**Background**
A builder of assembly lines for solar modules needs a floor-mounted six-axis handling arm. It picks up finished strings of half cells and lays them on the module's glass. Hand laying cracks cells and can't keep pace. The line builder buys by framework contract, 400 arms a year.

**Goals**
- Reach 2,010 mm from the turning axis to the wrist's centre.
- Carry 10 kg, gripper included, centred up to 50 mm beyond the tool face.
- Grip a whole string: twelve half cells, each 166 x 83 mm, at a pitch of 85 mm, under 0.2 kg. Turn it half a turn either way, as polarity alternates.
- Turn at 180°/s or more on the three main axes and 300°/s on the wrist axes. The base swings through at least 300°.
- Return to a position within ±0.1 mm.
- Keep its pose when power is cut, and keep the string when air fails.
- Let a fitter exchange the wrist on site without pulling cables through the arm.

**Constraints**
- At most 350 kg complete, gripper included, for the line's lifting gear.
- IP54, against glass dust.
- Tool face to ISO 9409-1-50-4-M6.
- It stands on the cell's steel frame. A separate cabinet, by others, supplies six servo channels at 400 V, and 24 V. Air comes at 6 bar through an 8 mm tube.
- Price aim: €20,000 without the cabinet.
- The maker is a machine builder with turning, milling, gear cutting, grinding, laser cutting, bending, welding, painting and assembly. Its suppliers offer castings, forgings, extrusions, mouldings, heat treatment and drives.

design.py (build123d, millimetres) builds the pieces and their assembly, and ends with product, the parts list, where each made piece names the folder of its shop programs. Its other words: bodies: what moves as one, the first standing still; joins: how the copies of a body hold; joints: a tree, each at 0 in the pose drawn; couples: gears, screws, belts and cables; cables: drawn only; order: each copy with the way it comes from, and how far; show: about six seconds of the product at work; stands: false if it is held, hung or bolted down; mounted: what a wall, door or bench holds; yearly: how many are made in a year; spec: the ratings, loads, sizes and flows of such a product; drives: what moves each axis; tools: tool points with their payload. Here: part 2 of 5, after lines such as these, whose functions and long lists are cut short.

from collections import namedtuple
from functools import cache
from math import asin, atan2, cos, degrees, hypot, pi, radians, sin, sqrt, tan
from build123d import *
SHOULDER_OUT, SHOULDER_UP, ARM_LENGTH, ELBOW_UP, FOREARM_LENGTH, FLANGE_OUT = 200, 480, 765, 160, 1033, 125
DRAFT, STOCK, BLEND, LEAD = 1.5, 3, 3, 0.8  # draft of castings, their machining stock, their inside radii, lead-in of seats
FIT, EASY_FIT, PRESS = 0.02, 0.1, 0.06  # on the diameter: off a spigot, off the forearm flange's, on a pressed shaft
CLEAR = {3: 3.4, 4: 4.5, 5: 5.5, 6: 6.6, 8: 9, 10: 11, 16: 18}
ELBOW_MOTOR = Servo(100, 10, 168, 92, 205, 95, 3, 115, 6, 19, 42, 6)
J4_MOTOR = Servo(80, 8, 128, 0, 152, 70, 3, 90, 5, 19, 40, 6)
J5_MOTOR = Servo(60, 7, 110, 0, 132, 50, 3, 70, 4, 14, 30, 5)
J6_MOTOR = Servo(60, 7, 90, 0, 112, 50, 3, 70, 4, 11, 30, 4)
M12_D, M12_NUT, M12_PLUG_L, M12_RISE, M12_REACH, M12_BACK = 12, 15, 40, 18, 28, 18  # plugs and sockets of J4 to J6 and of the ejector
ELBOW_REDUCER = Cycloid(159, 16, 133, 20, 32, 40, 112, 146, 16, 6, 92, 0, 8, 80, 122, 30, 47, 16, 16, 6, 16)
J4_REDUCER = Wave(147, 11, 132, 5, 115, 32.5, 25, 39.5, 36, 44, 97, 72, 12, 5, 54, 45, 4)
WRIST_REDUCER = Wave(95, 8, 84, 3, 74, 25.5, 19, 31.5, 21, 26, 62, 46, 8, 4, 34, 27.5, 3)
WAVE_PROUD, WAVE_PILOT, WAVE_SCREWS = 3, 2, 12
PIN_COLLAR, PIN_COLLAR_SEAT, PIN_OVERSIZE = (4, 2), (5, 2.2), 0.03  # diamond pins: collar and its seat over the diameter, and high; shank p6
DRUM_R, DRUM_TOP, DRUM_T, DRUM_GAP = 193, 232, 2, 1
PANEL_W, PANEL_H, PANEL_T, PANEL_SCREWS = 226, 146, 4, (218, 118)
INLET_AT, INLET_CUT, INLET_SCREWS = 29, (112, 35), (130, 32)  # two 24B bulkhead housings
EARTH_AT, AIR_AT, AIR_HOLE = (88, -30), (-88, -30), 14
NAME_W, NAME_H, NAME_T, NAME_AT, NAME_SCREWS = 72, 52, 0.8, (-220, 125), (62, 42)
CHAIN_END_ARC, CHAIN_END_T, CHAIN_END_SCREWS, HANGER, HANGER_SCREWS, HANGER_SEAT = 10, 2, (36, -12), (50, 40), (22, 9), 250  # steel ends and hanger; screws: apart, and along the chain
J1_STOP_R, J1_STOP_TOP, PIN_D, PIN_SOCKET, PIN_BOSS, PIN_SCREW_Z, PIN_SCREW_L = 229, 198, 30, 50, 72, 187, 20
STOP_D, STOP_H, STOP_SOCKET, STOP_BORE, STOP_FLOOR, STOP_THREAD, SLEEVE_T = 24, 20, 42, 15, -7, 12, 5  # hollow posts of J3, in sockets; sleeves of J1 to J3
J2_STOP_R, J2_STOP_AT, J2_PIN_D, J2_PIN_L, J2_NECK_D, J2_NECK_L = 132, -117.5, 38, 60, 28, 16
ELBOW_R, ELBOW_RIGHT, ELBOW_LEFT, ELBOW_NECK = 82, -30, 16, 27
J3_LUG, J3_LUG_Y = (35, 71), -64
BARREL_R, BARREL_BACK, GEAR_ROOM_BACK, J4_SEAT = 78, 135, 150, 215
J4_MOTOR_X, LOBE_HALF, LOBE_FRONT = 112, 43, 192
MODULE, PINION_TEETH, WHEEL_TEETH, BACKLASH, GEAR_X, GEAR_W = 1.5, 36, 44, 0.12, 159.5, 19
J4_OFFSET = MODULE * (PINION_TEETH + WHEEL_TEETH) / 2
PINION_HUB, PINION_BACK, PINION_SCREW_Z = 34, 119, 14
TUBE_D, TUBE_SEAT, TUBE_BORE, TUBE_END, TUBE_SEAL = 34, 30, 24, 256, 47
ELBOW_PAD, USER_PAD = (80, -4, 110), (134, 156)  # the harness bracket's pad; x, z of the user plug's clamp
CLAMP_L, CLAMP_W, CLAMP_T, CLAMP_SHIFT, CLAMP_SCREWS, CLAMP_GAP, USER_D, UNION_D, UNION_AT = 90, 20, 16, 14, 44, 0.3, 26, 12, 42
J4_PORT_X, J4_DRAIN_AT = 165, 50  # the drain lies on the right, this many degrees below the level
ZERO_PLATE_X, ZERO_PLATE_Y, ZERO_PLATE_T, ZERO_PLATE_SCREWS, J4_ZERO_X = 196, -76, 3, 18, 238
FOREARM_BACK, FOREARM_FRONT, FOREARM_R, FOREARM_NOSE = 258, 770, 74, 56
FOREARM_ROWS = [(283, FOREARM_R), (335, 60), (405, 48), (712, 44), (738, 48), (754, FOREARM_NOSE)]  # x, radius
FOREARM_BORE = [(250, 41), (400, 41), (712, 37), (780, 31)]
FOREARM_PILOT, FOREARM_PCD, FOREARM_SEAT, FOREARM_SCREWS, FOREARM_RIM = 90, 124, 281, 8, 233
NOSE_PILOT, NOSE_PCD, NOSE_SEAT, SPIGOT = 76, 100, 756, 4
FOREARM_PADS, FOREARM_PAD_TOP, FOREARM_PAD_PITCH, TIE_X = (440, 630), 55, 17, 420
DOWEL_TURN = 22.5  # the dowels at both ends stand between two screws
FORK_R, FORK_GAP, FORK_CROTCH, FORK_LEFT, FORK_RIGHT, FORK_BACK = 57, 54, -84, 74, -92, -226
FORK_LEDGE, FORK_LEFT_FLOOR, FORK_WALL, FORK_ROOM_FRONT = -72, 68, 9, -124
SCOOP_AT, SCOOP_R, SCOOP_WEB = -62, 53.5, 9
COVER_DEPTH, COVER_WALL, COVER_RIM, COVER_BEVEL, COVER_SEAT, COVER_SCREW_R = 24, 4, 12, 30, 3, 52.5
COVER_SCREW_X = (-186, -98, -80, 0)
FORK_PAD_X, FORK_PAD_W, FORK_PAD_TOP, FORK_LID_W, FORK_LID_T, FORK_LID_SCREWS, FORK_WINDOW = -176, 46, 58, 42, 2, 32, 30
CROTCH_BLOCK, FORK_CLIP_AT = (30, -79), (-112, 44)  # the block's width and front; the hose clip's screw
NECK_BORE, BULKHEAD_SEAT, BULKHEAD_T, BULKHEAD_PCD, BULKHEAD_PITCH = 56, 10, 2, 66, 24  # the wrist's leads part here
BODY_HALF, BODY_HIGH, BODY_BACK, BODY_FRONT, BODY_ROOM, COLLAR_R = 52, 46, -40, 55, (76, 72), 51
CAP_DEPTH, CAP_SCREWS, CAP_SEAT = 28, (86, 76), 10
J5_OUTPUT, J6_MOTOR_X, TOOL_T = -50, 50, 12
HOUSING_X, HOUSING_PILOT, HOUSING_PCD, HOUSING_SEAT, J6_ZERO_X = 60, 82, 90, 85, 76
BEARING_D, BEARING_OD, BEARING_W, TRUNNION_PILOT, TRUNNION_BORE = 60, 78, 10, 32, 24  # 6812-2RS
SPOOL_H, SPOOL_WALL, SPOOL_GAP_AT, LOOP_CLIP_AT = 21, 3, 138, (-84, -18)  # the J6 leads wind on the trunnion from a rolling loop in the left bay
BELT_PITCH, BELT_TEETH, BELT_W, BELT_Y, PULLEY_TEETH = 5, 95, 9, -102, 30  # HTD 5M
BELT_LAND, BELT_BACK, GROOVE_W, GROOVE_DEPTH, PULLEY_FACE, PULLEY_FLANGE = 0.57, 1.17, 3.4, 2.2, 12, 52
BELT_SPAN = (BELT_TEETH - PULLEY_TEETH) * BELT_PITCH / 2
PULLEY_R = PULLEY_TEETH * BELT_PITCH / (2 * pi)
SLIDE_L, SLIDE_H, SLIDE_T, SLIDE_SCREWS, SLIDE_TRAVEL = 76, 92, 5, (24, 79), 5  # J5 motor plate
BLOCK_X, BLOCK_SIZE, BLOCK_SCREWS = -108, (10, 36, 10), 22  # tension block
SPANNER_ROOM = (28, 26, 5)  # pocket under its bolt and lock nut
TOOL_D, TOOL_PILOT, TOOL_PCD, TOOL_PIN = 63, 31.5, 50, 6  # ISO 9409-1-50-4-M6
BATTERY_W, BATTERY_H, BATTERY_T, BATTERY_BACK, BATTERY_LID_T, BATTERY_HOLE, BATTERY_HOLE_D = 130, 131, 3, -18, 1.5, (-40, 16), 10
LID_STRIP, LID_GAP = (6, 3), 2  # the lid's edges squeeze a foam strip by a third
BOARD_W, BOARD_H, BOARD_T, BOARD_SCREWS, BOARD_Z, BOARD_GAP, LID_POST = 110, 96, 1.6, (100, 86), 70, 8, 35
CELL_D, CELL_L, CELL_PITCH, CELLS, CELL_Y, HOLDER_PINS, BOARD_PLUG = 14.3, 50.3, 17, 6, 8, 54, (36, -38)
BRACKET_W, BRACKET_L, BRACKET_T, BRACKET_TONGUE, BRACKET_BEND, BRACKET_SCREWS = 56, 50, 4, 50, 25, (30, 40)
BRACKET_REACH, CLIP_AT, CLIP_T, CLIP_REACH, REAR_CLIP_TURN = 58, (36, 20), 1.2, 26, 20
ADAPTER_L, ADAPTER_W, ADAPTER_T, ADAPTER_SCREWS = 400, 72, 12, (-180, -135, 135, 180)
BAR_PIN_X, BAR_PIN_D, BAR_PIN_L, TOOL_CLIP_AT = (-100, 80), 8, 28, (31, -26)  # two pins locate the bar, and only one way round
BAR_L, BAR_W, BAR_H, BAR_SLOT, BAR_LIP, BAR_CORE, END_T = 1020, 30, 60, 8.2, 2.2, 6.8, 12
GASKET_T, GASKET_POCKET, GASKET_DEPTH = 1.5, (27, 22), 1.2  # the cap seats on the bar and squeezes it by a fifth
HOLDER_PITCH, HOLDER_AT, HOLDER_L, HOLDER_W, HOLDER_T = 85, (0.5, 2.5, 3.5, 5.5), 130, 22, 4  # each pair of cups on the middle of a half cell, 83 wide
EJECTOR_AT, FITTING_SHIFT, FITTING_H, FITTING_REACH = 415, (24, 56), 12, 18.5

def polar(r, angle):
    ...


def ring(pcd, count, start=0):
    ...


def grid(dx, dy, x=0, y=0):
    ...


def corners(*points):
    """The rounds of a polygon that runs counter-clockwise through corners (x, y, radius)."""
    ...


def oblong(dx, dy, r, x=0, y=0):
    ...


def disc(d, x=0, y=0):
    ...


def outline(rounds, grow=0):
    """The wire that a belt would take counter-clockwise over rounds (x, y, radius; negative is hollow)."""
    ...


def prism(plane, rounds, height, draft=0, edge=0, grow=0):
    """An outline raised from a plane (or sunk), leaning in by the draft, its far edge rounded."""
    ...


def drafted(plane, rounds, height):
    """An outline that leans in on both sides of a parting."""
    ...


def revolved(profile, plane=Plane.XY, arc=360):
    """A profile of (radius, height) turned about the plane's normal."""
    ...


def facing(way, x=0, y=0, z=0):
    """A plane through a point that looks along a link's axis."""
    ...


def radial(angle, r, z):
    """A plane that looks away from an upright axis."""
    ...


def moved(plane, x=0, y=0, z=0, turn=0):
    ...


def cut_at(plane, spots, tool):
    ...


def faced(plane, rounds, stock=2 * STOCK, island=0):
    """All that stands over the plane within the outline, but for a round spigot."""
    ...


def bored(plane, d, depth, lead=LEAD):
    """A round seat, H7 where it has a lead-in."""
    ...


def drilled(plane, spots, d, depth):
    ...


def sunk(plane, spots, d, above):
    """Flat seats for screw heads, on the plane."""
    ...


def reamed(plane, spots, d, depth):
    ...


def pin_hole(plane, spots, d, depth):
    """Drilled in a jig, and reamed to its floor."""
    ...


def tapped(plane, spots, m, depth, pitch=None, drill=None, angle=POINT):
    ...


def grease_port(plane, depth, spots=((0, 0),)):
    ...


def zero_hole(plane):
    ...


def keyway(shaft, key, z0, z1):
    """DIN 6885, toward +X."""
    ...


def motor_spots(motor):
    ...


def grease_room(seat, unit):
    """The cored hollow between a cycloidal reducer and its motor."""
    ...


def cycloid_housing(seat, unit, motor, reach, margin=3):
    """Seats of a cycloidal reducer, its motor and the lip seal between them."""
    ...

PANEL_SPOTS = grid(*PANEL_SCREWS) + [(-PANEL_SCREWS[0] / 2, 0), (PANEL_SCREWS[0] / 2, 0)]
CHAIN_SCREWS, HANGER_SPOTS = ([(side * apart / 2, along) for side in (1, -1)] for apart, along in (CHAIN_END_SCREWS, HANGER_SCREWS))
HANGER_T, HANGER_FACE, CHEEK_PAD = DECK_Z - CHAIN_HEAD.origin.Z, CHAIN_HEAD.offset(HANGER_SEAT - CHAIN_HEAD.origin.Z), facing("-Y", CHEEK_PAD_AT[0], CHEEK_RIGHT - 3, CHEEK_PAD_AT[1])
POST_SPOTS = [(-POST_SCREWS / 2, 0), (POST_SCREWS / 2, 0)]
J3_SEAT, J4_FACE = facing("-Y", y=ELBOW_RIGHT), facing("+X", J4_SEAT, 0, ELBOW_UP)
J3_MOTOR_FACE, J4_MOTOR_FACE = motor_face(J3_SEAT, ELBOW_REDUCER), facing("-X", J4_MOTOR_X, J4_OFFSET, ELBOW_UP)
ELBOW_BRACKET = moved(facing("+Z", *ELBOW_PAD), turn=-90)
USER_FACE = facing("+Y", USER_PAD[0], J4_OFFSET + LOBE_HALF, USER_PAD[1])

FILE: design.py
USER_SPOTS = [(0, -CLAMP_SCREWS / 2), (0, CLAMP_SCREWS / 2)]
ELBOW_PORTS = [(facing("-X", -ELBOW_R, ELBOW_RIGHT + 29, 0), 26), (facing("-Z", 0, ELBOW_RIGHT + 29, -ELBOW_R), 26)]
ELBOW_PORTS += [(facing("+Z", J4_PORT_X, 0, ELBOW_UP + BARREL_R + 5.5), 34), (Plane(J4_FACE.location * radial(180 + J4_DRAIN_AT, BARREL_R, J4_PORT_X - J4_SEAT).location), 26)]
ZERO_PLATE_FACE, ZERO_PLATE_SPOTS = facing("-Y", ZERO_PLATE_X, ZERO_PLATE_Y, ELBOW_UP), [(0, side * ZERO_PLATE_SCREWS / 2) for side in (1, -1)]


@cache
def elbow_casting():
    parting = facing("-Y")
    neck = [(0, 0, ELBOW_R - 3), (215, -25, -100), (200, 98, 10), (150, 130, 10), (92, 136, -32)]
    barrel = facing("+X", 0, 0, ELBOW_UP)
    ends = drafted(parting, oblong(J4_SEAT + STOCK - BARREL_BACK + 3, 3 * BARREL_R, 5, (J4_SEAT + STOCK + BARREL_BACK - 1) / 2, ELBOW_UP), BARREL_R + 2)
    with BuildPart() as elbow:
        add([prism(parting, disc(2 * ELBOW_R), STOCK - ELBOW_RIGHT, DRAFT), prism(parting, disc(2 * ELBOW_R), -ELBOW_LEFT, DRAFT, 5)])
        add([prism(parting, neck, ELBOW_NECK, DRAFT, 4), prism(parting, neck, -ELBOW_NECK, DRAFT, 4)])
        fillet(elbow.edges(Select.NEW), BLEND + 2)
        add(prism(parting, oblong(ELBOW_MOTOR.frame + 8, ELBOW_MOTOR.frame + 8, 14), -J3_MOTOR_FACE.origin.Y - STOCK, 2))
        fillet(elbow.edges(Select.NEW), BLEND)
        add(revolved([(0, BARREL_BACK - 3), (BARREL_R - 12, BARREL_BACK - 3), (BARREL_R - 2, BARREL_BACK + 2), (BARREL_R, BARREL_BACK + 6), (BARREL_R, J4_SEAT + 2 * STOCK), (0, J4_SEAT + 2 * STOCK)], barrel) & ends)
        add(prism(facing("-Y", y=J4_OFFSET - LOBE_HALF), oblong(LOBE_FRONT - J4_MOTOR_X + STOCK + 2, 2 * LOBE_HALF + 4, 5, (LOBE_FRONT + J4_MOTOR_X - STOCK - 2) / 2, ELBOW_UP), -2 * LOBE_HALF - STOCK / 2, 1.2))
        add([prism(parting, oblong(50, 20, 4, 165, ELBOW_UP + BARREL_R - 4.5), way * 22, DRAFT, 2) for way in (1, -1)])
        add([prism(parting, oblong(BRACKET_W + 4, 34, 4, ELBOW_PAD[0], ELBOW_PAD[2] + STOCK - 17), way * ELBOW_NECK - way, DRAFT) for way in (1, -1)])
        lug = corners(*[(*polar(r, a), 3) for r, a in ((ELBOW_R - 3, J3_LUG[0]), (116, J3_LUG[0]), (116, J3_LUG[1]), (ELBOW_R - 3, J3_LUG[1]))])
        add(prism(parting, lug, -J3_LUG_Y, 1.2))
        add(prism(facing("-Y", y=ELBOW_NECK + 1), corners((72, 30, 6), (122, 68, 8), (110, 92, 8), (52, 74, 6)), 16, 8), mode=Mode.SUBTRACT)
        add(grease_room(J3_SEAT, ELBOW_REDUCER), mode=Mode.SUBTRACT)
        add(prism(J4_FACE.offset(2 * STOCK), disc(J4_REDUCER.body - 6), GEAR_ROOM_BACK - J4_SEAT - 2 * STOCK, edge=4), mode=Mode.SUBTRACT)
        add(prism(J4_MOTOR_FACE.offset(3 * STOCK), disc(J4_MOTOR.pilot - 6), J4_MOTOR_X - GEAR_X - GEAR_W - 4 - 3 * STOCK, edge=3), mode=Mode.SUBTRACT)
    return elbow.part


@cache
def make_elbow_housing():
    floor = facing("+X", GEAR_ROOM_BACK - 2, 0, ELBOW_UP)
    with BuildPart() as elbow:
        add(elbow_casting())
        faced(J3_MOTOR_FACE, oblong(ELBOW_MOTOR.frame + 16, ELBOW_MOTOR.frame + 16, 10))
        cycloid_housing(J3_SEAT, ELBOW_REDUCER, ELBOW_MOTOR, J3_SEAT.origin.Y - J3_LUG_Y + 2, 8)
        faced(J4_FACE, disc(2 * BARREL_R + 6))
        bored(J4_FACE, J4_REDUCER.body, J4_REDUCER.depth + 1.5, 1)
        tapped(J4_FACE, ring(J4_REDUCER.pcd, WAVE_SCREWS), J4_REDUCER.screw, 11)
        sunk(floor, [(0, 0)], TUBE_D + 6, 4)
        bored(floor, TUBE_SEAT, GEAR_ROOM_BACK - BARREL_BACK + 3)
        faced(J4_MOTOR_FACE, oblong(2 * LOBE_HALF + 12, 2 * LOBE_HALF + 12, 10), 3 * STOCK)
        bored(J4_MOTOR_FACE, J4_MOTOR.pilot, J4_MOTOR.pilot_h + 2)
        tapped(J4_MOTOR_FACE, motor_spots(J4_MOTOR), J4_MOTOR.screw, 11)
        faced(ELBOW_BRACKET, oblong(100, BRACKET_W + 20, 10.5, 10, -8))
        tapped(ELBOW_BRACKET, grid(*BRACKET_SCREWS), 5, 10.5)
        faced(USER_FACE, oblong(104, 2 * LOBE_HALF + 16, 10, 16, USER_PAD[1] - ELBOW_UP))
        tapped(USER_FACE, USER_SPOTS, 5, 9.5)
        faced(ZERO_PLATE_FACE, oblong(46, 60, 10, 13))
        tapped(ZERO_PLATE_FACE, ZERO_PLATE_SPOTS, 5, 8.5)
        zero_hole(facing("-X", 0.5 - ELBOW_R, ELBOW_RIGHT + 10))
        for plane, depth in ELBOW_PORTS:
            grease_port(plane, depth)
    return elbow.part


# ================================================================ forearm
ALONG = facing("+X")
FOREARM_SIDES = [Plane((0, 0, 0), x_dir=(1, 0, 0), z_dir=(0, *polar(1, 360 * k / FOREARM_SCREWS))) for k in range(FOREARM_SCREWS)]


@cache
def forearm_casting():
    back, front = FOREARM_BACK - STOCK, FOREARM_FRONT + SPIGOT + STOCK
    skin = [(back - 3, 0, 0), (front + 3, 0, 0), (front, FOREARM_NOSE, 0), *[(x, r, 30) for x, r in FOREARM_ROWS[::-1]], (back, FOREARM_R, 0)]
    skin[3] = (*skin[3][:2], 6)
    with BuildPart() as forearm:
        revolve(Face(outline(corners(*skin))), Axis.X)
        for x in FOREARM_PADS:
            add(prism(facing("+Z", x, 0, 30), [(0, -FOREARM_PAD_PITCH, 9.5), (0, FOREARM_PAD_PITCH, 9.5)], FOREARM_PAD_TOP + STOCK / 2 - 30, 3))
            fillet(forearm.edges(Select.NEW), BLEND)
        add(revolved([(0, FOREARM_BORE[0][0]), *[(r, x) for x, r in FOREARM_BORE], (0, FOREARM_BORE[-1][0])], ALONG), mode=Mode.SUBTRACT)
    return forearm.part


@cache
def make_forearm():
    back, front = facing("-X", FOREARM_BACK), facing("+X", FOREARM_FRONT)
    with BuildPart() as forearm:
        add(forearm_casting())
        faced(back, disc(2 * FOREARM_R + 6))
        bored(back, FOREARM_PILOT, SPIGOT + 1)
        drilled(back, ring(FOREARM_PCD, FOREARM_SCREWS), CLEAR[8], FOREARM_SEAT - FOREARM_BACK + 1)
        reamed(back, [polar(FOREARM_PCD / 2, -DOWEL_TURN)], 8, 11)
        faced(front.offset(SPIGOT), disc(2 * FOREARM_NOSE + 12))
        faced(front, disc(2 * FOREARM_NOSE + 12), SPIGOT, NOSE_PILOT - FIT)
        drilled(front, ring(NOSE_PCD, FOREARM_SCREWS), CLEAR[6], FOREARM_FRONT - NOSE_SEAT + 1)
        reamed(front, [polar(NOSE_PCD / 2, DOWEL_TURN)], 6, 9)
        for side in FOREARM_SIDES:  # pockets for the screws' heads
            faced(side.offset(FOREARM_PCD / 2 - 8), oblong(110, 25, 5.5, FOREARM_SEAT + 55), 22)
            faced(side.offset(NOSE_PCD / 2 - 5.5), oblong(50, 17, 3.5, NOSE_SEAT - 25), 13)
        for x in FOREARM_PADS:
            faced(facing("+Z", x, 0, FOREARM_PAD_TOP), oblong(30, 64, 10))
            tapped(facing("+Z", x, 0, FOREARM_PAD_TOP), [(0, k * FOREARM_PAD_PITCH) for k in (-1, 0, 1)], 5, 7)
    return forearm.part


# ================================================================ wrist
LEFT_SEAM, RIGHT_SEAM, LEDGE = facing("+Y", y=FORK_LEFT), facing("-Y", y=FORK_RIGHT), facing("-Y", y=FORK_LEDGE)
COVER_OUTLINE = [(0, 0, FORK_R), (FORK_BACK + 26, FORK_R - 26, 26), (FORK_BACK + 26, 26 - FORK_R, 26)]
COVER_SPOTS = [(x, side * COVER_SCREW_R) for x in COVER_SCREW_X for side in (1, -1)] + [(COVER_SCREW_R, 0)]
J5_SEAT = facing("+Y", y=J5_OUTPUT - WRIST_REDUCER.out)
J5_FLANGE = facing("-Y", y=J5_SEAT.origin.Y + WRIST_REDUCER.flange_t)
SLIDE_SPOTS, BLOCK_SPOTS = grid(*SLIDE_SCREWS, -BELT_SPAN), [(BLOCK_X, -BLOCK_SCREWS / 2), (BLOCK_X, BLOCK_SCREWS / 2)]
NECK_BACK = FOREARM_FRONT - FOREARM_LENGTH
BULKHEAD_FACE, BULKHEAD_SPOTS, SOCKET_SPOTS = facing("-X", NECK_BACK + BULKHEAD_SEAT), ring(BULKHEAD_PCD, 4), grid(BULKHEAD_PITCH, BULKHEAD_PITCH)
FORK_PAD, FORK_LID_SPOTS = facing("+Z", FORK_PAD_X, 0, FORK_PAD_TOP), grid(FORK_LID_SCREWS, FORK_LID_SCREWS)
FORK_CLIP, LOOP_CLIP = facing("+Z", *FORK_CLIP_AT, FORK_R), moved(facing("+Y", LOOP_CLIP_AT[0], FORK_LEFT_FLOOR, LOOP_CLIP_AT[1]), turn=180)
J5_ZERO_Y = (-FORK_GAP - 7, 8 - BODY_HALF)  # fork, wrist body


def fork_room(grow=0):
    """Motor bay, belt bay and cable bay, which one core forms."""
    middle = oblong(FORK_ROOM_FRONT - FORK_BACK - 12, 2 * (FORK_R - FORK_WALL - 2), 12, (FORK_ROOM_FRONT + FORK_BACK + 12) / 2)
    return [prism(facing("-Y", y=FORK_LEFT + 20), middle, FORK_LEFT + 20 - FORK_LEDGE - 9, grow=grow),
            prism(LEDGE.offset(-10), oblong(76, 64, 5, -BELT_SPAN - 2), 15, grow=grow),
            prism(LEDGE.offset(2), COVER_OUTLINE, 40, grow=grow - FORK_WALL - 2),
            prism(facing("+Y", y=FORK_LEFT_FLOOR), COVER_OUTLINE, 26, grow=grow - FORK_WALL - 1.5),
            prism(facing("+X", NECK_BACK - 20), disc(NECK_BORE), FORK_BACK - NECK_BACK + 45, grow=grow)]


@cache
def wrist_fork_casting():
    left, right, shoulder = FORK_LEFT + STOCK + 1, FORK_RIGHT - STOCK - 1, FORK_BACK - 24
    plan = corners((shoulder, -44, 12), (FORK_BACK - 2, right, 6), (FORK_R + 9, right, 3), (FORK_R + 9, left, 3), (FORK_BACK - 2, left, 6), (shoulder, 44, 12))
    side = [(0, 0, FORK_R), (shoulder + 38, FORK_R - 40, 40), (shoulder + 38, 40 - FORK_R, 40)]
    with BuildPart() as fork:
        add(drafted(Plane.XY, plan, FORK_R + 2))
        add(prism(facing("-Y", y=120), side, 240), mode=Mode.INTERSECT)
        add(revolved([(0, NECK_BACK - STOCK - 2), (FOREARM_NOSE, NECK_BACK - STOCK), (FOREARM_NOSE, FORK_BACK + 10), (0, FORK_BACK + 10)], ALONG))
        fillet(fork.edges(Select.NEW), BLEND)
        add(prism(facing("+Z", FORK_PAD_X, 0, FORK_R - 1), oblong(FORK_PAD_W, FORK_PAD_W, 5), FORK_PAD_TOP + STOCK - FORK_R + 1, 5))
        for way in (1, -1):
            add(prism(Plane.XY, oblong(200, 2 * FORK_GAP, 6, FORK_CROTCH + 100), way * (FORK_R + 2), -1.2), mode=Mode.SUBTRACT)
            add(prism(Plane.XY.offset(way * SCOOP_WEB), disc(2 * SCOOP_R, SCOOP_AT), way * FORK_R, -1.2), mode=Mode.SUBTRACT)  # the collar swings into it
        add(drafted(Plane.XY, oblong(20, CROTCH_BLOCK[0], 3, CROTCH_BLOCK[1] - 10), SCOOP_WEB))
        add(fork_room(), mode=Mode.SUBTRACT)
    return fork.part

@cache
def make_wrist_fork():
    back, bearing, whole = facing("-X", NECK_BACK), facing("+Y", y=FORK_LEFT_FLOOR), oblong(FORK_R - FORK_BACK + 40, 2 * FORK_R + 20, 10, (FORK_BACK + FORK_R - 20) / 2)
    with BuildPart() as fork:
        add(wrist_fork_casting())
        faced(back, disc(2 * FOREARM_NOSE + 6))
        bored(back, NOSE_PILOT, SPIGOT + 1)
        tapped(back, ring(NOSE_PCD, FOREARM_SCREWS), 6, 13)
        reamed(back, [polar(NOSE_PCD / 2, -DOWEL_TURN)], 6, 8)
        bored(back.offset(-SPIGOT - 1), NOSE_PILOT - 1, BULKHEAD_SEAT - SPIGOT - 1, 0)
        tapped(BULKHEAD_FACE, BULKHEAD_SPOTS, 3, 7.5)
        faced(FORK_PAD, oblong(FORK_PAD_W + 14, FORK_PAD_W + 14, 10))
        bored(FORK_PAD, FORK_WINDOW, FORK_WALL + 4, 0)
        tapped(FORK_PAD, FORK_LID_SPOTS, 3, 7)
        tapped(FORK_CLIP, [(0, 0)], 5, 7)
        tapped(LOOP_CLIP, [(0, 0)], 5, 7)
        zero_hole(facing("+Z", 0, J5_ZERO_Y[0], FORK_R))
        for seam in (LEFT_SEAM, RIGHT_SEAM):
            faced(seam, whole)
            tapped(seam, COVER_SPOTS, 4, 7)
        faced(LEDGE, [(x, y, r - FORK_WALL) for x, y, r in COVER_OUTLINE], FORK_LEDGE - FORK_RIGHT)
        bored(LEDGE, WRIST_REDUCER.flange + 0.6, J5_FLANGE.origin.Y - FORK_LEDGE, 0)
        bored(J5_FLANGE, WRIST_REDUCER.body, 9, 0.5)
        tapped(J5_FLANGE, ring(WRIST_REDUCER.pcd, WAVE_SCREWS), WRIST_REDUCER.screw, 9)
        tapped(LEDGE, SLIDE_SPOTS, 5, 12)
        tapped(LEDGE, BLOCK_SPOTS, 4, 8)
        faced(LEDGE.offset(-SPANNER_ROOM[2]), oblong(*SPANNER_ROOM[:2], 5, BLOCK_X + (BLOCK_SIZE[0] + SPANNER_ROOM[0]) / 2 - 1), SPANNER_ROOM[2])
        bored(bearing, BEARING_OD, BEARING_W + 1)  # the outer ring floats, as the reducer locates J5
        bored(bearing.offset(-BEARING_W - 1), BEARING_OD - 5, 5, 0)
    return fork.part


def cover_shell(inset, high, edge):
    """The cover's outside, or the room in it."""
    bevel = Plane((FORK_BACK + COVER_BEVEL + inset / 6, 0, high), z_dir=(-1, 0, 2))
    with BuildPart() as shell:
        add(prism(Plane.XY.offset(-STOCK / 2), COVER_OUTLINE, high + STOCK / 2, 4, grow=-inset))
        split(bisect_by=bevel, keep=Keep.BOTTOM)
        fillet([e for e in shell.edges() if min((e @ 0).Z, (e @ 1).Z) > 0], edge)
    return shell.part


@cache
def wrist_cover_casting():
    with BuildPart() as cover:
        add(cover_shell(0, COVER_DEPTH, 7))
        add(cover_shell(COVER_RIM, COVER_DEPTH - COVER_WALL, 3), mode=Mode.SUBTRACT)
    return cover.part


@cache
def make_wrist_cover():
    seat = facing("+Z", z=COVER_SEAT)
    with BuildPart() as cover:
        add(wrist_cover_casting())
        faced(facing("-Z"), oblong(FORK_R - FORK_BACK + 20, 2 * FORK_R + 20, 10, (FORK_BACK + FORK_R) / 2))
        sunk(seat, COVER_SPOTS, 10, COVER_DEPTH)
        drilled(seat, COVER_SPOTS, CLEAR[4], COVER_SEAT + 1)
    return cover.part


J6_SEAT = facing("+X", FLANGE_OUT - TOOL_T - WRIST_REDUCER.out)
J6_MOTOR_FACE, CAP_FACE = facing("-X", J6_MOTOR_X), facing("-X", BODY_BACK)
J5_SCREW_SEAT, TRUNNION_FACE = facing("+Y", y=J5_OUTPUT + 7), facing("+Y", y=BODY_HALF)
WRIST_OUT_SPOTS, TRUNNION_SPOTS = ring(WRIST_REDUCER.out_pcd, WRIST_REDUCER.out_n, 22.5), ring(WRIST_REDUCER.out_pcd, 4)
HOUSING_SPOTS = ring(HOUSING_PCD, 4, 15) + ring(HOUSING_PCD, 4, -15)
HOUSING_DOWEL, TRUNNION_DOWEL = polar(HOUSING_PCD / 2, 45), polar(WRIST_REDUCER.out_pcd / 2, 45)


@cache
def wrist_body_casting():
    nose, half = HOUSING_X + STOCK, BODY_HALF + STOCK
    side = [(BODY_BACK - STOCK - 2, 0, 0), (BODY_BACK - STOCK, -BODY_HIGH, 0), (-6, 0, FORK_R - 4), (BODY_FRONT - 18, 18 - BODY_HIGH, 14), (BODY_FRONT - 12, 0, 14),
            (BODY_FRONT - 18, BODY_HIGH - 18, 14), (-6, 0, FORK_R - 4), (BODY_BACK - STOCK, BODY_HIGH, 0)]
    with BuildPart() as body:
        add(drafted(Plane.XY, oblong(200, 2 * half, 5), FORK_R))
        add(prism(facing("-Y", y=60), side, 120), mode=Mode.INTERSECT)
        add(revolved([(0, 14), (COLLAR_R - 9, 14), (COLLAR_R - 2, 34), (COLLAR_R - 2, nose), (0, nose + 2)], ALONG))
        add(prism(J6_MOTOR_FACE.offset(2), oblong(*BODY_ROOM, 20), 120), mode=Mode.SUBTRACT)
        add(prism(J6_MOTOR_FACE.offset(4), disc(BODY_ROOM[1] - 2), -60), mode=Mode.SUBTRACT)
    return body.part


@cache
def make_wrist_body():
    nose, right = facing("+X", HOUSING_X), facing("-Y", y=-BODY_HALF)
    with BuildPart() as body:
        add(wrist_body_casting())
        faced(CAP_FACE, oblong(130, 120, 10))
        tapped(CAP_FACE, grid(*CAP_SCREWS), 4, 9)
        faced(nose, disc(2 * COLLAR_R + 6))
        bored(nose, HOUSING_PILOT, HOUSING_X - J6_MOTOR_X + 3)
        tapped(nose, HOUSING_SPOTS, 4, 11.5)
        reamed(nose, [HOUSING_DOWEL], 4, 6)
        for side in (right, TRUNNION_FACE):
            faced(side, oblong(130, 130, 10, 5))
        bored(right, WRIST_REDUCER.out_d, WAVE_PILOT, 0.5)
        bored(right.offset(-WAVE_PILOT), WRIST_REDUCER.shaft + 2, 2, 0)
        drilled(right.offset(-WAVE_PILOT), WRIST_OUT_SPOTS, CLEAR[4], 13)
        bored(TRUNNION_FACE, TRUNNION_PILOT, 16)
        tapped(TRUNNION_FACE, TRUNNION_SPOTS, 4, 19)
        reamed(TRUNNION_FACE, [TRUNNION_DOWEL], 4, 6)
        zero_hole(facing("+Z", 0, J5_ZERO_Y[1], FORK_R - 4.3))
        sunk(J5_SCREW_SEAT, WRIST_OUT_SPOTS, 8, BODY_HALF - J5_SCREW_SEAT.origin.Y)  # through the left wall too, for the driver
    return body.part


@cache
def wrist_cap_casting():
    with BuildPart() as cap:
        add(prism(Plane.XY.offset(-STOCK / 2), oblong(2 * BODY_HALF, 2 * BODY_HIGH, 7), CAP_SEAT + 4 + STOCK / 2, 4))
        add(prism(Plane.XY.offset(CAP_SEAT + 4), oblong(2 * BODY_HALF - 2.2, 2 * BODY_HIGH - 2.2, 22), CAP_DEPTH - CAP_SEAT - 4, 14, 9))
        add(prism(Plane.XY.offset(-STOCK / 2), oblong(*BODY_ROOM, 20), CAP_DEPTH - 4 + STOCK / 2, 3, 3), mode=Mode.SUBTRACT)
    return cap.part


@cache
def make_wrist_cap():
    seat = facing("+Z", z=CAP_SEAT)
    with BuildPart() as cap:
        add(wrist_cap_casting())
        faced(facing("-Z"), oblong(130, 120, 10))
        sunk(seat, grid(*CAP_SCREWS), 8, CAP_DEPTH - CAP_SEAT)
        drilled(seat, grid(*CAP_SCREWS), CLEAR[4], CAP_SEAT + 1)
    return cap.part


# ================================================================ turned pieces
def gear_face(teeth):
    """Involute teeth of 20 degrees, one centred on +X."""
    pitch, pressure = MODULE * teeth / 2, radians(20)
    root, tip, base = pitch - 1.25 * MODULE, pitch + MODULE, pitch * cos(pressure)
    roll = lambda r: sqrt(max(r * r / base / base - 1, 0))
    half = lambda r: degrees((pi * MODULE - BACKLASH) / 4 / pitch + tan(pressure) - pressure - roll(r) + atan2(roll(r), 1))
    radii, edges = [root + (tip - root) * k / 5 for k in range(6)], []
    for k in range(teeth):
        at = 360 * k / teeth
        edges += [Edge.make_spline([polar(r, at - half(r)) for r in radii]), Edge.make_three_point_arc(polar(tip, at - half(tip)), polar(tip, at), polar(tip, at + half(tip))),
                  Edge.make_spline([polar(r, at + half(r)) for r in radii[::-1]]), Edge.make_line(polar(root, at + half(root)), polar(root, at + 360 / teeth - half(root)))]
    return Face(Wire(edges))


def turned(profile):
    """The outline of a turned piece, from corners (diameter, z) or (diameter, z, chamfer)."""
    points, result = [Vector(p[0] / 2, p[1]) for p in profile], []
    for k, p in enumerate(profile):
        ways = [(points[k + i - len(points) * (i > 0)] - points[k]).normalized() for i in (-1, 1)]
        result += [(q.X, q.Y) for q in ([points[k] + way * p[2] for way in ways] if len(p) > 2 else [points[k]])]
    return result


PINION_L, PINION_D, WHEEL_D = GEAR_X + GEAR_W - PINION_BACK, MODULE * (PINION_TEETH + 2), MODULE * (WHEEL_TEETH + 2)
WHEEL_WEB = J4_SEAT - J4_REDUCER.low - GEAR_X
PINION = turned([(J4_MOTOR.shaft, 0, 0.5), (PINION_HUB, 0, 0.5), (PINION_HUB, PINION_L - GEAR_W), (PINION_D, PINION_L - GEAR_W, 0.5), (PINION_D, PINION_L, 0.5), (J4_MOTOR.shaft, PINION_L, 0.5)])
WHEEL = turned([(J4_REDUCER.bore, 0, 0.5), (WHEEL_D, 0, 0.5), (WHEEL_D, GEAR_W, 0.5), (J4_REDUCER.in_d + FIT, GEAR_W, 0.5), (J4_REDUCER.in_d + FIT, WHEEL_WEB), (J4_REDUCER.bore, WHEEL_WEB)])
TUBE_SHOULDER, TUBE_NECK, TUBE_L = GEAR_ROOM_BACK - 2 - BARREL_BACK, J4_SEAT + J4_REDUCER.out + 2 - BARREL_BACK, TUBE_END - BARREL_BACK
CABLE_TUBE = turned([(TUBE_BORE, 0, 1), (TUBE_SEAT + PRESS, 0, 0.5), (TUBE_SEAT + PRESS, TUBE_SHOULDER), (TUBE_D, TUBE_SHOULDER), (TUBE_D, TUBE_NECK, 0.5), (TUBE_SEAT, TUBE_NECK), (TUBE_SEAT, TUBE_L, 1), (TUBE_BORE, TUBE_L, 1)])
FLANGE_L, FLANGE_LIP = FOREARM_BACK - J4_SEAT - J4_REDUCER.out, FOREARM_RIM - J4_SEAT - J4_REDUCER.out  # from the reducer's output face
FLANGE_SEAL, FLANGE_SCREW_SEAT = 6, 13
FOREARM_FLANGE = turned([(J4_REDUCER.body + 1, FLANGE_LIP), (2 * FOREARM_R, FLANGE_LIP, 1), (2 * FOREARM_R, FLANGE_L, 0.5), (FOREARM_PILOT - EASY_FIT, FLANGE_L), (FOREARM_PILOT - EASY_FIT, FLANGE_L + SPIGOT, 0.5),
                         (TUBE_SEAL, FLANGE_L + SPIGOT, 1), (TUBE_SEAL, FLANGE_SEAL), (J4_REDUCER.shaft + 1, FLANGE_SEAL), (J4_REDUCER.shaft + 1, 0),
                         (J4_REDUCER.out_d + FIT, 0), (J4_REDUCER.out_d + FIT, -WAVE_PILOT, 0.5), (J4_REDUCER.body + 1, -WAVE_PILOT)])
TRUNNION_L = FORK_LEFT_FLOOR - BODY_HALF + 3
SPOOL_TOP, SPOOL_BORE = TRUNNION_L + SPOOL_H, BEARING_D - 2 * SPOOL_WALL
TRUNNION = turned([(TRUNNION_BORE, -5, 1), (TRUNNION_PILOT - FIT, -5, 0.5), (TRUNNION_PILOT - FIT, 0), (BEARING_D + FIT, 0, 0.5), (BEARING_D + FIT, TRUNNION_L - 3), (BEARING_D + 5, TRUNNION_L - 3),  # k6
                   (BEARING_D + 5, TRUNNION_L, 0.5), (BEARING_D, TRUNNION_L), (BEARING_D, SPOOL_TOP, 1), (SPOOL_BORE, SPOOL_TOP, 0.5), (SPOOL_BORE, TRUNNION_L), (TRUNNION_BORE, TRUNNION_L, 3)])
HOUSING_STEP, HOUSING_L = HOUSING_X - J6_MOTOR_X, J6_SEAT.origin.X - J6_MOTOR_X  # from the motor's face
HOUSING_END, HOUSING_FLOOR = HOUSING_L + WRIST_REDUCER.flange_t, HOUSING_L - WRIST_REDUCER.depth - 1.5
J6_HOUSING = turned([(J6_MOTOR.pilot, 0, 0.5), (HOUSING_PILOT - FIT, 0, 0.5), (HOUSING_PILOT - FIT, HOUSING_STEP), (2 * COLLAR_R - 4, HOUSING_STEP, 0.5), (2 * COLLAR_R - 4, HOUSING_END - 20), (2 * COLLAR_R, HOUSING_END - 17),
                     (2 * COLLAR_R, HOUSING_END, 1), (WRIST_REDUCER.flange + 0.6, HOUSING_END), (WRIST_REDUCER.flange + 0.6, HOUSING_L), (WRIST_REDUCER.body, HOUSING_L, 0.5), (WRIST_REDUCER.body, HOUSING_FLOOR), (J6_MOTOR.pilot, HOUSING_FLOOR, 0.5)])
TOOL_RIM, TOOL_SCREW_SEAT = 70, 7
TOOL_FLANGE = turned([(0, 2), (WRIST_REDUCER.shaft + 2, 2), (WRIST_REDUCER.shaft + 2, 0), (WRIST_REDUCER.out_d + FIT, 0), (WRIST_REDUCER.out_d + FIT, -WAVE_PILOT, 0.5), (TOOL_RIM, -WAVE_PILOT, 0.5), (TOOL_RIM, TOOL_T - 5, 0.5),
                      (TOOL_D - FIT, TOOL_T - 5), (TOOL_D - FIT, TOOL_T, 0.5), (TOOL_PILOT, TOOL_T, 0.5), (TOOL_PILOT, TOOL_T - 5), (0, TOOL_T - 5)])
PULLEY_D, PULLEY_HUB, PULLEY_HUB_L, PULLEY_RIM, PULLEY_RECESS, PULLEY_WEB = 2 * (PULLEY_R - BELT_LAND), 30, 12, 2.5, 5, 4
MOTOR_PULLEY = turned([(J5_MOTOR.shaft + FIT, -PULLEY_HUB_L - PULLEY_RIM, 0.5), (PULLEY_HUB, -PULLEY_HUB_L - PULLEY_RIM, 0.5), (PULLEY_HUB, -PULLEY_RIM), (PULLEY_FLANGE, -PULLEY_RIM), (PULLEY_FLANGE, 0),
                       (PULLEY_D, 0), (PULLEY_D, PULLEY_FACE), (J5_MOTOR.shaft + FIT, PULLEY_FACE, 0.5)])
WRIST_PULLEY = turned([(WRIST_REDUCER.in_d + 1, -PULLEY_RIM), (PULLEY_FLANGE, -PULLEY_RIM), (PULLEY_FLANGE, 0), (PULLEY_D, 0), (PULLEY_D, PULLEY_FACE), (WRIST_REDUCER.in_d + FIT, PULLEY_FACE, 0.5),
                       (WRIST_REDUCER.in_d + FIT, PULLEY_FACE - PULLEY_RECESS), (WRIST_REDUCER.bore, PULLEY_FACE - PULLEY_RECESS), (WRIST_REDUCER.bore, PULLEY_FACE - PULLEY_RECESS - PULLEY_WEB), (WRIST_REDUCER.in_d + 1, PULLEY_FACE - PULLEY_RECESS - PULLEY_WEB)])
STOP_POST = turned([(0, -STOP_SOCKET), (STOP_D - FIT, -STOP_SOCKET, 1), (STOP_D - FIT, STOP_H, 1), (0, STOP_H)])
PIN_SHOULDER = DRUM_TOP - J1_STOP_TOP
STOP_PIN = turned([(0, -PIN_SOCKET), (PIN_D - FIT, -PIN_SOCKET, 1), (PIN_D - FIT, PIN_SHOULDER, 0.5), (STOP_D - FIT, PIN_SHOULDER), (STOP_D - FIT, PIN_SHOULDER + STOP_H, 1), (0, PIN_SHOULDER + STOP_H)])
SHOULDER_PIN = turned([(0, -PIN_SOCKET), (J2_PIN_D - FIT, -PIN_SOCKET, 1), (J2_PIN_D - FIT, J2_PIN_L - J2_NECK_L, 0.5), (J2_NECK_D - FIT, J2_PIN_L - J2_NECK_L), (J2_NECK_D - FIT, J2_PIN_L, 1), (0, J2_PIN_L)])
PULLER_SEAT = facing("+Z", z=J2_PIN_L - 7)
PINION_SCREW, PULLEY_SCREW = facing("+Y", 0, PINION_HUB / 2, PINION_SCREW_Z), facing("+Y", 0, PULLEY_HUB / 2, -PULLEY_RIM - PULLEY_HUB_L / 2)


def make_j4_pinion():
    with BuildPart() as pinion:
        add(revolved(PINION))
        extrude(gear_face(PINION_TEETH), amount=PINION_L, mode=Mode.INTERSECT)
        add(keyway(J4_MOTOR.shaft, J4_MOTOR.key, 0, PINION_L), mode=Mode.SUBTRACT)
        tapped(PINION_SCREW, [(0, 0)], 5, 10)
    return pinion.part


def make_j4_wheel():
    with BuildPart() as wheel:
        add(revolved(WHEEL))
        extrude(gear_face(WHEEL_TEETH), amount=GEAR_W, mode=Mode.INTERSECT)
        drilled(facing("-Z"), ring(J4_REDUCER.in_pcd, 6), CLEAR[4], WHEEL_WEB + 0.5)
    return wheel.part


def make_stop_post():
    """An overrun crushes its hollow end and spares the socket."""
    seat = facing("+Z", z=STOP_FLOOR)
    with BuildPart() as post:
        add(revolved(STOP_POST))
        sunk(seat, [(0, 0)], STOP_BORE, STOP_H - STOP_FLOOR)
        drilled(seat, [(0, 0)], CLEAR[6], STOP_FLOOR + STOP_SOCKET + 0.5)
    return post.part


def make_stop_pin():
    with BuildPart() as pin:
        add(revolved(STOP_PIN))
    return pin.part


def make_shoulder_stop_pin():
    """A screw keeps the thread clean by which a bent pin is pulled."""
    with BuildPart() as pin:
        add(revolved(SHOULDER_PIN))
        sunk(PULLER_SEAT, [(0, 0)], 11, J2_PIN_L - PULLER_SEAT.origin.Z)
        tapped(PULLER_SEAT, [(0, 0)], 6, 14)
    return pin.part


def make_cable_tube():
    with BuildPart() as tube:
        add(revolved(CABLE_TUBE))
    return tube.part


def make_forearm_flange():
    seat = facing("+Z", z=FLANGE_SCREW_SEAT)
    with BuildPart() as flange:
        add(revolved(FOREARM_FLANGE))
        sunk(seat, ring(J4_REDUCER.out_pcd, J4_REDUCER.out_n), 10, FLANGE_L + SPIGOT - FLANGE_SCREW_SEAT)
        drilled(seat, ring(J4_REDUCER.out_pcd, J4_REDUCER.out_n), CLEAR[5], FLANGE_SCREW_SEAT + 0.5)
        tapped(facing("+Z", z=FLANGE_L), ring(FOREARM_PCD, FOREARM_SCREWS), 8, 14)
        reamed(facing("+Z", z=FLANGE_L), [polar(FOREARM_PCD / 2, DOWEL_TURN)], 8, 10)
        zero_hole(radial(180, FOREARM_R, J4_ZERO_X - J4_SEAT - J4_REDUCER.out))
    return flange.part


def make_trunnion():
    floor = facing("+Z", z=TRUNNION_L)
    with BuildPart() as trunnion:
        add(revolved(TRUNNION))
        faced(moved(floor, turn=SPOOL_GAP_AT), oblong(26, 30, 6, BEARING_D / 2 - 3), SPOOL_H + 1)  # the leads come out here
        drilled(floor, TRUNNION_SPOTS, CLEAR[4], TRUNNION_L + 0.5)
        reamed(floor, [TRUNNION_DOWEL], 4, TRUNNION_L + 0.5)
        tapped(floor, ring(WRIST_REDUCER.out_pcd, 2, 135), 4, TRUNNION_L + 1.5)  # for jacking it out
    return trunnion.part


def make_j6_housing():
    seat = facing("+Z", z=HOUSING_SEAT - J6_MOTOR_X)
    with BuildPart() as housing:
        add(revolved(J6_HOUSING))
        tapped(facing("-Z"), motor_spots(J6_MOTOR), J6_MOTOR.screw, 11)
        tapped(facing("+Z", z=HOUSING_L), ring(WRIST_REDUCER.pcd, WAVE_SCREWS), WRIST_REDUCER.screw, 7)
        sunk(seat, HOUSING_SPOTS, 7.5, HOUSING_END - seat.origin.Z)
        drilled(seat, HOUSING_SPOTS, CLEAR[4], HOUSING_SEAT - HOUSING_X + 0.5)
        reamed(facing("-Z", z=HOUSING_STEP), [(HOUSING_DOWEL[0], -HOUSING_DOWEL[1])], 4, 7)
        zero_hole(radial(90, COLLAR_R - 2, J6_ZERO_X - J6_MOTOR_X))
    return housing.part


def make_tool_flange():
    face, seat = facing("+Z", z=TOOL_T), facing("+Z", z=TOOL_SCREW_SEAT)
    with BuildPart() as flange:
        add(revolved(TOOL_FLANGE))
        sunk(seat, WRIST_OUT_SPOTS, 8, TOOL_T - TOOL_SCREW_SEAT)
        drilled(seat, WRIST_OUT_SPOTS, CLEAR[4], TOOL_SCREW_SEAT + 0.5)
        tapped(face, ring(TOOL_PCD, 4, 45), 6, TOOL_T + 2)
        reamed(face, [(TOOL_PCD / 2, 0)], TOOL_PIN, TOOL_T + 1)
        zero_hole(radial(90, TOOL_RIM / 2, 3))
    return flange.part


def belt_grooves(start):
    """Round-bottomed grooves for a belt of 5 mm pitch."""
    groove = prism(Plane.XY, [(PULLEY_D / 2 - GROOVE_DEPTH + GROOVE_W / 2, 0, GROOVE_W / 2), (PULLEY_D / 2 + 3, 0, GROOVE_W / 2)], PULLEY_FACE)
    return [Rot(0, 0, start + 360 * k / PULLEY_TEETH) * groove for k in range(PULLEY_TEETH)]


def make_motor_pulley():
    with BuildPart() as pulley:
        add(revolved(MOTOR_PULLEY))
        add(belt_grooves(0), mode=Mode.SUBTRACT)
        add(keyway(J5_MOTOR.shaft, J5_MOTOR.key, -20, 20), mode=Mode.SUBTRACT)
        tapped(PULLEY_SCREW, [(0, 0)], 4, 9.5)
    return pulley.part


def make_wrist_pulley():
    with BuildPart() as pulley:
        add(revolved(WRIST_PULLEY))
        add(belt_grooves(180 / PULLEY_TEETH), mode=Mode.SUBTRACT)
        drilled(facing("+Z", z=PULLEY_FACE - PULLEY_RECESS), ring(WRIST_REDUCER.in_pcd, 6), CLEAR[3], PULLEY_WEB + 0.5)
    return pulley.part


# ================================================================ plates, blocks and sheet metal
def bend(plane, width, t, angle, length, corner=0):
    """A bend with an inner radius of t that starts at the plane's origin, and its leg."""
    section = plane.location * Face(Wire.make_polygon([(0, y, z) for y, z in grid(width, t, 0, t / 2)]))
    leg = bent(plane, t, angle)
    shape = corners((0, -width / 2, 0), (length, -width / 2, corner), (length, width / 2, corner), (0, width / 2, 0))
    return [Solid.revolve(section, angle, Axis(moved(plane, z=2 * t).origin, -plane.y_dir)), prism(leg, shape, t)]


def bent(plane, t, angle):
    return Plane(plane.location * Pos(0, 0, 2 * t) * Rot(0, -angle, 0) * Pos(0, 0, -2 * t))


def pierce(plane, spots, d):
    cut_at(plane, spots, Solid.make_cylinder(d / 2, 12, Plane.XY.offset(-6)))


def connector_plate_face():
    with BuildSketch() as face:
        RectangleRounded(PANEL_W + 4, PANEL_H + 8, 6)
        with Locations((0, INLET_AT), (0, -INLET_AT)):
            RectangleRounded(*INLET_CUT, 3, mode=Mode.SUBTRACT)
        with Locations(*PANEL_SPOTS):
            Circle(CLEAR[5] / 2, mode=Mode.SUBTRACT)
        with Locations(EARTH_AT):
            Circle(CLEAR[8] / 2, mode=Mode.SUBTRACT)
        with Locations(AIR_AT):
            Circle(AIR_HOLE / 2 + 0.2, mode=Mode.SUBTRACT)
    return face.sketch


INLET_SPOTS = [spot for y in (INLET_AT, -INLET_AT) for spot in grid(*INLET_SCREWS, 0, y)]


def make_connector_plate():
    with BuildPart() as plate:
        extrude(connector_plate_face(), amount=PANEL_T)
        tapped(facing("+Z", z=PANEL_T), INLET_SPOTS, 4, PANEL_T + 2)
    return plate.part


def make_nameplate():
    with BuildPart() as plate:
        with BuildSketch():
            RectangleRounded(NAME_W, NAME_H, 3)
            with Locations(*grid(*NAME_SCREWS)):
                Circle(CLEAR[3] / 2, mode=Mode.SUBTRACT)
        extrude(amount=NAME_T)
    return plate.part


def pierced_plate(rounds, t, *holes):
    """A flat piece, and its holes as (spots, diameter)."""
    with BuildPart() as plate:
        add(prism(Plane.XY, rounds, t))
        for spots, d in holes:
            pierce(Plane.XY, spots, d)
    return plate.part


def make_fork_lid():
    return pierced_plate(oblong(FORK_LID_W, FORK_LID_W, 4), FORK_LID_T, (FORK_LID_SPOTS, CLEAR[3]))


def make_bulkhead():
    return pierced_plate(disc(NOSE_PILOT - 1.6), BULKHEAD_T, (BULKHEAD_SPOTS, CLEAR[3]), (SOCKET_SPOTS, M12_D + 0.3))


def zero_plate_face():
    reach, half = J4_ZERO_X - ZERO_PLATE_X + 7, ZERO_PLATE_SCREWS / 2 + 7
    with BuildSketch() as face:
        add(Face(outline(corners((-8, -half, 2), (8, -half, 2), (8, -7, 2), (reach, -7, 3), (reach, 7, 3), (8, 7, 2), (8, half, 2), (-8, half, 2)))))
        with Locations(*ZERO_PLATE_SPOTS):
            Circle(CLEAR[5] / 2, mode=Mode.SUBTRACT)
    return face.sketch


def make_zero_plate():
    """It reaches over the J4 reducer; a pin through it drops into the forearm flange at zero."""
    with BuildPart() as plate:
        extrude(zero_plate_face(), amount=ZERO_PLATE_T)
        zero_hole(facing("+Z", J4_ZERO_X - ZERO_PLATE_X, 0, ZERO_PLATE_T))
    return plate.part


TONGUE = bent(moved(Plane.XY, BRACKET_REACH), BRACKET_T, BRACKET_BEND)


def make_harness_bracket():
    with BuildPart() as bracket:
        add(prism(Plane.XY, corners((-BRACKET_L / 2, -BRACKET_W / 2, 4), (BRACKET_REACH, -BRACKET_W / 2, 0), (BRACKET_REACH, BRACKET_W / 2, 0), (-BRACKET_L / 2, BRACKET_W / 2, 4)), BRACKET_T))
        add(bend(moved(Plane.XY, BRACKET_REACH), BRACKET_W, BRACKET_T, BRACKET_BEND, BRACKET_TONGUE, 4))
        pierce(Plane.XY, grid(*BRACKET_SCREWS), CLEAR[5])
        pierce(TONGUE, [CLIP_AT], CLEAR[6])
    return bracket.part


LID_Y = BATTERY_BACK + BATTERY_T + BOARD_GAP + BOARD_T + LID_POST  # the lid's inner face
BATTERY_ROOT = moved(Plane.XY, 0, BATTERY_BACK + 2 * BATTERY_T, turn=-90)
BATTERY_WALL = Plane((0, BATTERY_BACK + BATTERY_T, BOARD_Z), x_dir=(-1, 0, 0), z_dir=(0, 1, 0))
BOARD_SPOTS = grid(*BOARD_SCREWS)
LID_SPOTS, LID_DEPTH, LID_RELIEF = BOARD_SPOTS[1::2], LID_Y - BATTERY_LID_T - BATTERY_BACK - BATTERY_T - LID_GAP, 1
LID_HALF, LID_LOW, LID_HIGH = BATTERY_W / 2 - 3 - 2 * BATTERY_LID_T, BATTERY_T + LID_GAP - BOARD_Z, BATTERY_H - 3 - 2 * BATTERY_LID_T - BOARD_Z
LID_EARS = (LID_HIGH + BATTERY_LID_T - 0.2, LID_HALF + 2 * BATTERY_LID_T)  # the sides reach up to the top, and the top out over them


def make_battery_bracket():
    with BuildPart() as bracket:
        add(prism(Plane.XY, corners((-BATTERY_W / 2, BATTERY_ROOT.origin.Y, 0), (BATTERY_W / 2, BATTERY_ROOT.origin.Y, 0), (BATTERY_W / 2, LID_Y + 4.5, 3), (-BATTERY_W / 2, LID_Y + 4.5, 3)), BATTERY_T))
        add(bend(BATTERY_ROOT, BATTERY_W, BATTERY_T, 90, BATTERY_H - 2 * BATTERY_T, 3))
        pierce(Plane.XY, POST_SPOTS, CLEAR[6])
        pierce(Plane.XY, [BATTERY_HOLE], BATTERY_HOLE_D)
        tapped(BATTERY_WALL, BOARD_SPOTS, 3, BATTERY_T + 1.5)
    return bracket.part


def make_battery_lid():
    """Its outer face lies on z = 0, the flanges rise and close its corners."""
    t, half = BATTERY_LID_T, [(LID_HALF, LID_LOW, 0), (LID_HALF, LID_HIGH - LID_RELIEF, 0), (LID_HALF - LID_RELIEF, LID_HIGH - LID_RELIEF, 0), (LID_HALF - LID_RELIEF, LID_HIGH, 0)]
    ears = Plane.XY.offset(2 * t + LID_RELIEF)
    with BuildPart() as lid:
        add(prism(Plane.XY, half + [(-x, y, r) for x, y, r in half[::-1]], t))
        for side in (1, -1):
            add(bend(moved(Plane.XY, side * LID_HALF, (LID_HIGH - LID_RELIEF + LID_LOW) / 2, turn=90 - 90 * side), LID_HIGH - LID_RELIEF - LID_LOW, t, 90, LID_DEPTH, BATTERY_T - LID_GAP))
            add(prism(ears, oblong(t, LID_EARS[0], 0, side * (LID_HALF + 1.5 * t), LID_EARS[0] / 2), LID_DEPTH - LID_RELIEF))
        add(bend(moved(Plane.XY, 0, LID_HIGH, turn=90), 2 * (LID_HALF - LID_RELIEF), t, 90, LID_DEPTH))
        add(prism(ears, oblong(2 * LID_EARS[1], t, 0, 0, LID_HIGH + 1.5 * t), LID_DEPTH - LID_RELIEF))
        pierce(Plane.XY, [(-x, y) for x, y in LID_SPOTS], CLEAR[3])
    return lid.part


CELL_X = [(k - (CELLS - 1) / 2) * CELL_PITCH for k in range(CELLS)]


def make_battery_board():
    with BuildPart() as board:
        with BuildSketch():
            Rectangle(BOARD_W, BOARD_H)
            with Locations(*BOARD_SPOTS):
                Circle(1.6, mode=Mode.SUBTRACT)
        extrude(amount=BOARD_T)
    return board.part


def motor_plate_face():
    with BuildSketch() as face:
        RectangleRounded(SLIDE_L, SLIDE_H, 8)
        Circle(J5_MOTOR.pilot / 2 - 1, mode=Mode.SUBTRACT)
        with Locations(*grid(*SLIDE_SCREWS)):
            SlotCenterToCenter(SLIDE_TRAVEL, CLEAR[5], mode=Mode.SUBTRACT)
    return face.sketch


def make_motor_plate():
    with BuildPart() as plate:
        extrude(motor_plate_face(), amount=SLIDE_T)
        bored(facing("-Z"), J5_MOTOR.pilot, SLIDE_T + 0.5, 0.5)
        tapped(facing("-Z"), motor_spots(J5_MOTOR), 4, SLIDE_T + 1.5)
    return plate.part


TENSION_Z = 4  # the bolt's height over the ledge


def make_tension_block():
    with BuildPart() as block:
        Box(*BLOCK_SIZE, align=(Align.CENTER, Align.CENTER, Align.MIN))
        drilled(facing("+Z", z=BLOCK_SIZE[2]), [(0, y) for _, y in BLOCK_SPOTS], CLEAR[4], BLOCK_SIZE[2] + 0.5)
        tapped(facing("+X", BLOCK_SIZE[0] / 2, 0, TENSION_Z), [(0, 0)], 4, BLOCK_SIZE[0] + 1.5)
    return block.part


def make_chain_hanger():
    with BuildPart() as hanger:
        with BuildSketch():
            Rectangle(*HANGER)
        extrude(amount=HANGER_T)
        tapped(facing("+Z", z=HANGER_T), CHAIN_SCREWS + HANGER_SPOTS, 6, HANGER_T + 3)
    return hanger.part


def make_plug_clamp():
    """One half of the clamp: its back lies on z = 0; the screws draw both halves onto plug and union."""
    with BuildPart() as half:
        with Locations((0, CLAMP_SHIFT, 0)):
            Box(CLAMP_W, CLAMP_L, CLAMP_T, align=(Align.CENTER, Align.CENTER, Align.MIN))
        faced(facing("+Z", 0, CLAMP_SHIFT, CLAMP_T - CLAMP_GAP), oblong(CLAMP_W + 10, CLAMP_L + 10, 3))
        bored(facing("+X", CLAMP_W / 2, 0, CLAMP_T), USER_D, CLAMP_W + 0.5, 0.3)
        bored(facing("+X", CLAMP_W / 2, UNION_AT, CLAMP_T), UNION_D, CLAMP_W + 0.5, 0.3)
        drilled(facing("+Z", z=CLAMP_T - CLAMP_GAP), USER_SPOTS, CLEAR[5], CLAMP_T)
    return half.part

# ================================================================ vacuum bar
BAR_Z, HOLDER_Z = -ADAPTER_T - BAR_H / 2, -ADAPTER_T - BAR_H
HOLDER_X = sorted(side * k * HOLDER_PITCH for k in HOLDER_AT for side in (1, -1))
FITTING_X = [x + FITTING_SHIFT[1] if abs(x) < ADAPTER_L / 2 else x + FITTING_SHIFT[0] * (1 if x > 0 else -1) for x in HOLDER_X]
BAR_PIN_SPOTS, TOOL_CLIP = [(x, 0) for x in BAR_PIN_X], moved(facing("-Z", *TOOL_CLIP_AT, -ADAPTER_T), turn=180)
CORE_SPOTS, NUT_GRIP = [(0, BAR_H / 4), (0, -BAR_H / 4)], 4
T_SLOT = [(BAR_SLOT / 2, 0), (BAR_SLOT / 2, BAR_LIP), (8.2, BAR_LIP), (8.2, 4.2), (3.6, 9)]  # across, deep
BAR_CHAMBER = [(11, -3.8), (11, 3.8), (5.5, 9), (-5.5, 9), (-11, 3.8), (-11, -3.8), (-5.5, -9), (5.5, -9)]  # carries the vacuum


def bar_outline():
    """A 30 x 60 profile with six slots of 8."""
    slot, points = [(-u, v) for u, v in T_SLOT] + T_SLOT[::-1], []
    for angle, reach, half, centres in ((0, BAR_W / 2, BAR_H / 2, (-BAR_H / 4, BAR_H / 4)), (90, BAR_H / 2, BAR_W / 2, (0,))):
        side = [(reach, 1 - half), *[(reach - v, c + u) for c in centres for u, v in slot], (reach, half - 1)]
        points += [(-b, a) if angle else (a, b) for a, b in side]
    return points + [(-a, -b) for a, b in points]


def make_bar():
    with BuildPart() as bar:
        with BuildSketch(Plane.YZ):
            Polygon(*bar_outline(), align=None)
            Polygon(*BAR_CHAMBER, align=None, mode=Mode.SUBTRACT)
            with Locations(*CORE_SPOTS):
                Circle(BAR_CORE / 2, mode=Mode.SUBTRACT)
        extrude(amount=BAR_L / 2, both=True)
        for way, side in (("+", 1), ("-", -1)):
            tapped(facing(way + "X", side * BAR_L / 2), CORE_SPOTS, 8, 20)
            tapped(facing(way + "Y", y=side * BAR_W / 2), [(x, 0) for x in FITTING_X], 5, 6)
        tapped(facing("-Y", EJECTOR_AT, -BAR_W / 2), [(0, 0)], 8, 7, 1)
        pin_hole(facing("+Z", z=BAR_H / 2), BAR_PIN_SPOTS, BAR_PIN_D, BAR_PIN_L / 2 + 1)
    return bar.part


def make_adapter():
    seat, nuts = facing("-Z", z=6.5 - ADAPTER_T), facing("+Z", z=NUT_GRIP - ADAPTER_T)
    with BuildPart() as adapter:
        with Locations((0, 0, -ADAPTER_T)):
            Box(ADAPTER_L, ADAPTER_W, ADAPTER_T + 3, align=(Align.CENTER, Align.CENTER, Align.MIN))
        bored(facing("+Z", z=3), TOOL_D, 3, 0.5)  # ISO 9409-1-50-4-M6
        reamed(facing("+Z"), [(TOOL_PCD / 2, 0)], TOOL_PIN, 6)
        sunk(nuts, [(x, 0) for x in ADAPTER_SCREWS], 11, ADAPTER_T + 3 - NUT_GRIP)
        drilled(nuts, [(x, 0) for x in ADAPTER_SCREWS], CLEAR[6], NUT_GRIP + 0.5)
        sunk(seat, ring(TOOL_PCD, 4, 45), 11, 6.5)
        drilled(seat, ring(TOOL_PCD, 4, 45), CLEAR[6], ADAPTER_T - 6)
        reamed(facing("+Z", z=3), BAR_PIN_SPOTS, BAR_PIN_D, ADAPTER_T + 4)
        sunk(facing("-Z", z=PIN_COLLAR_SEAT[1] - ADAPTER_T), BAR_PIN_SPOTS[1:], BAR_PIN_D + PIN_COLLAR_SEAT[0], PIN_COLLAR_SEAT[1])
        tapped(TOOL_CLIP, [(0, 0)], 5, 7)
    return adapter.part


END_SEAT = 4


def make_end_cap():
    with BuildPart() as cap:
        Box(BAR_W, BAR_H, END_T, align=(Align.CENTER, Align.CENTER, Align.MIN))
        sunk(facing("+Z", z=END_SEAT), CORE_SPOTS, 14, END_T - END_SEAT)
        drilled(facing("+Z", z=END_SEAT), CORE_SPOTS, CLEAR[8], END_SEAT + 0.5)
        faced(facing("-Z", z=GASKET_DEPTH), oblong(*GASKET_POCKET, 3), GASKET_DEPTH + 1)
    return cap.part


def make_end_gasket():
    with BuildPart() as gasket:
        with BuildSketch():
            RectangleRounded(GASKET_POCKET[0] - 0.4, GASKET_POCKET[1] - 0.4, 3)
        extrude(amount=GASKET_T)
    return gasket.part
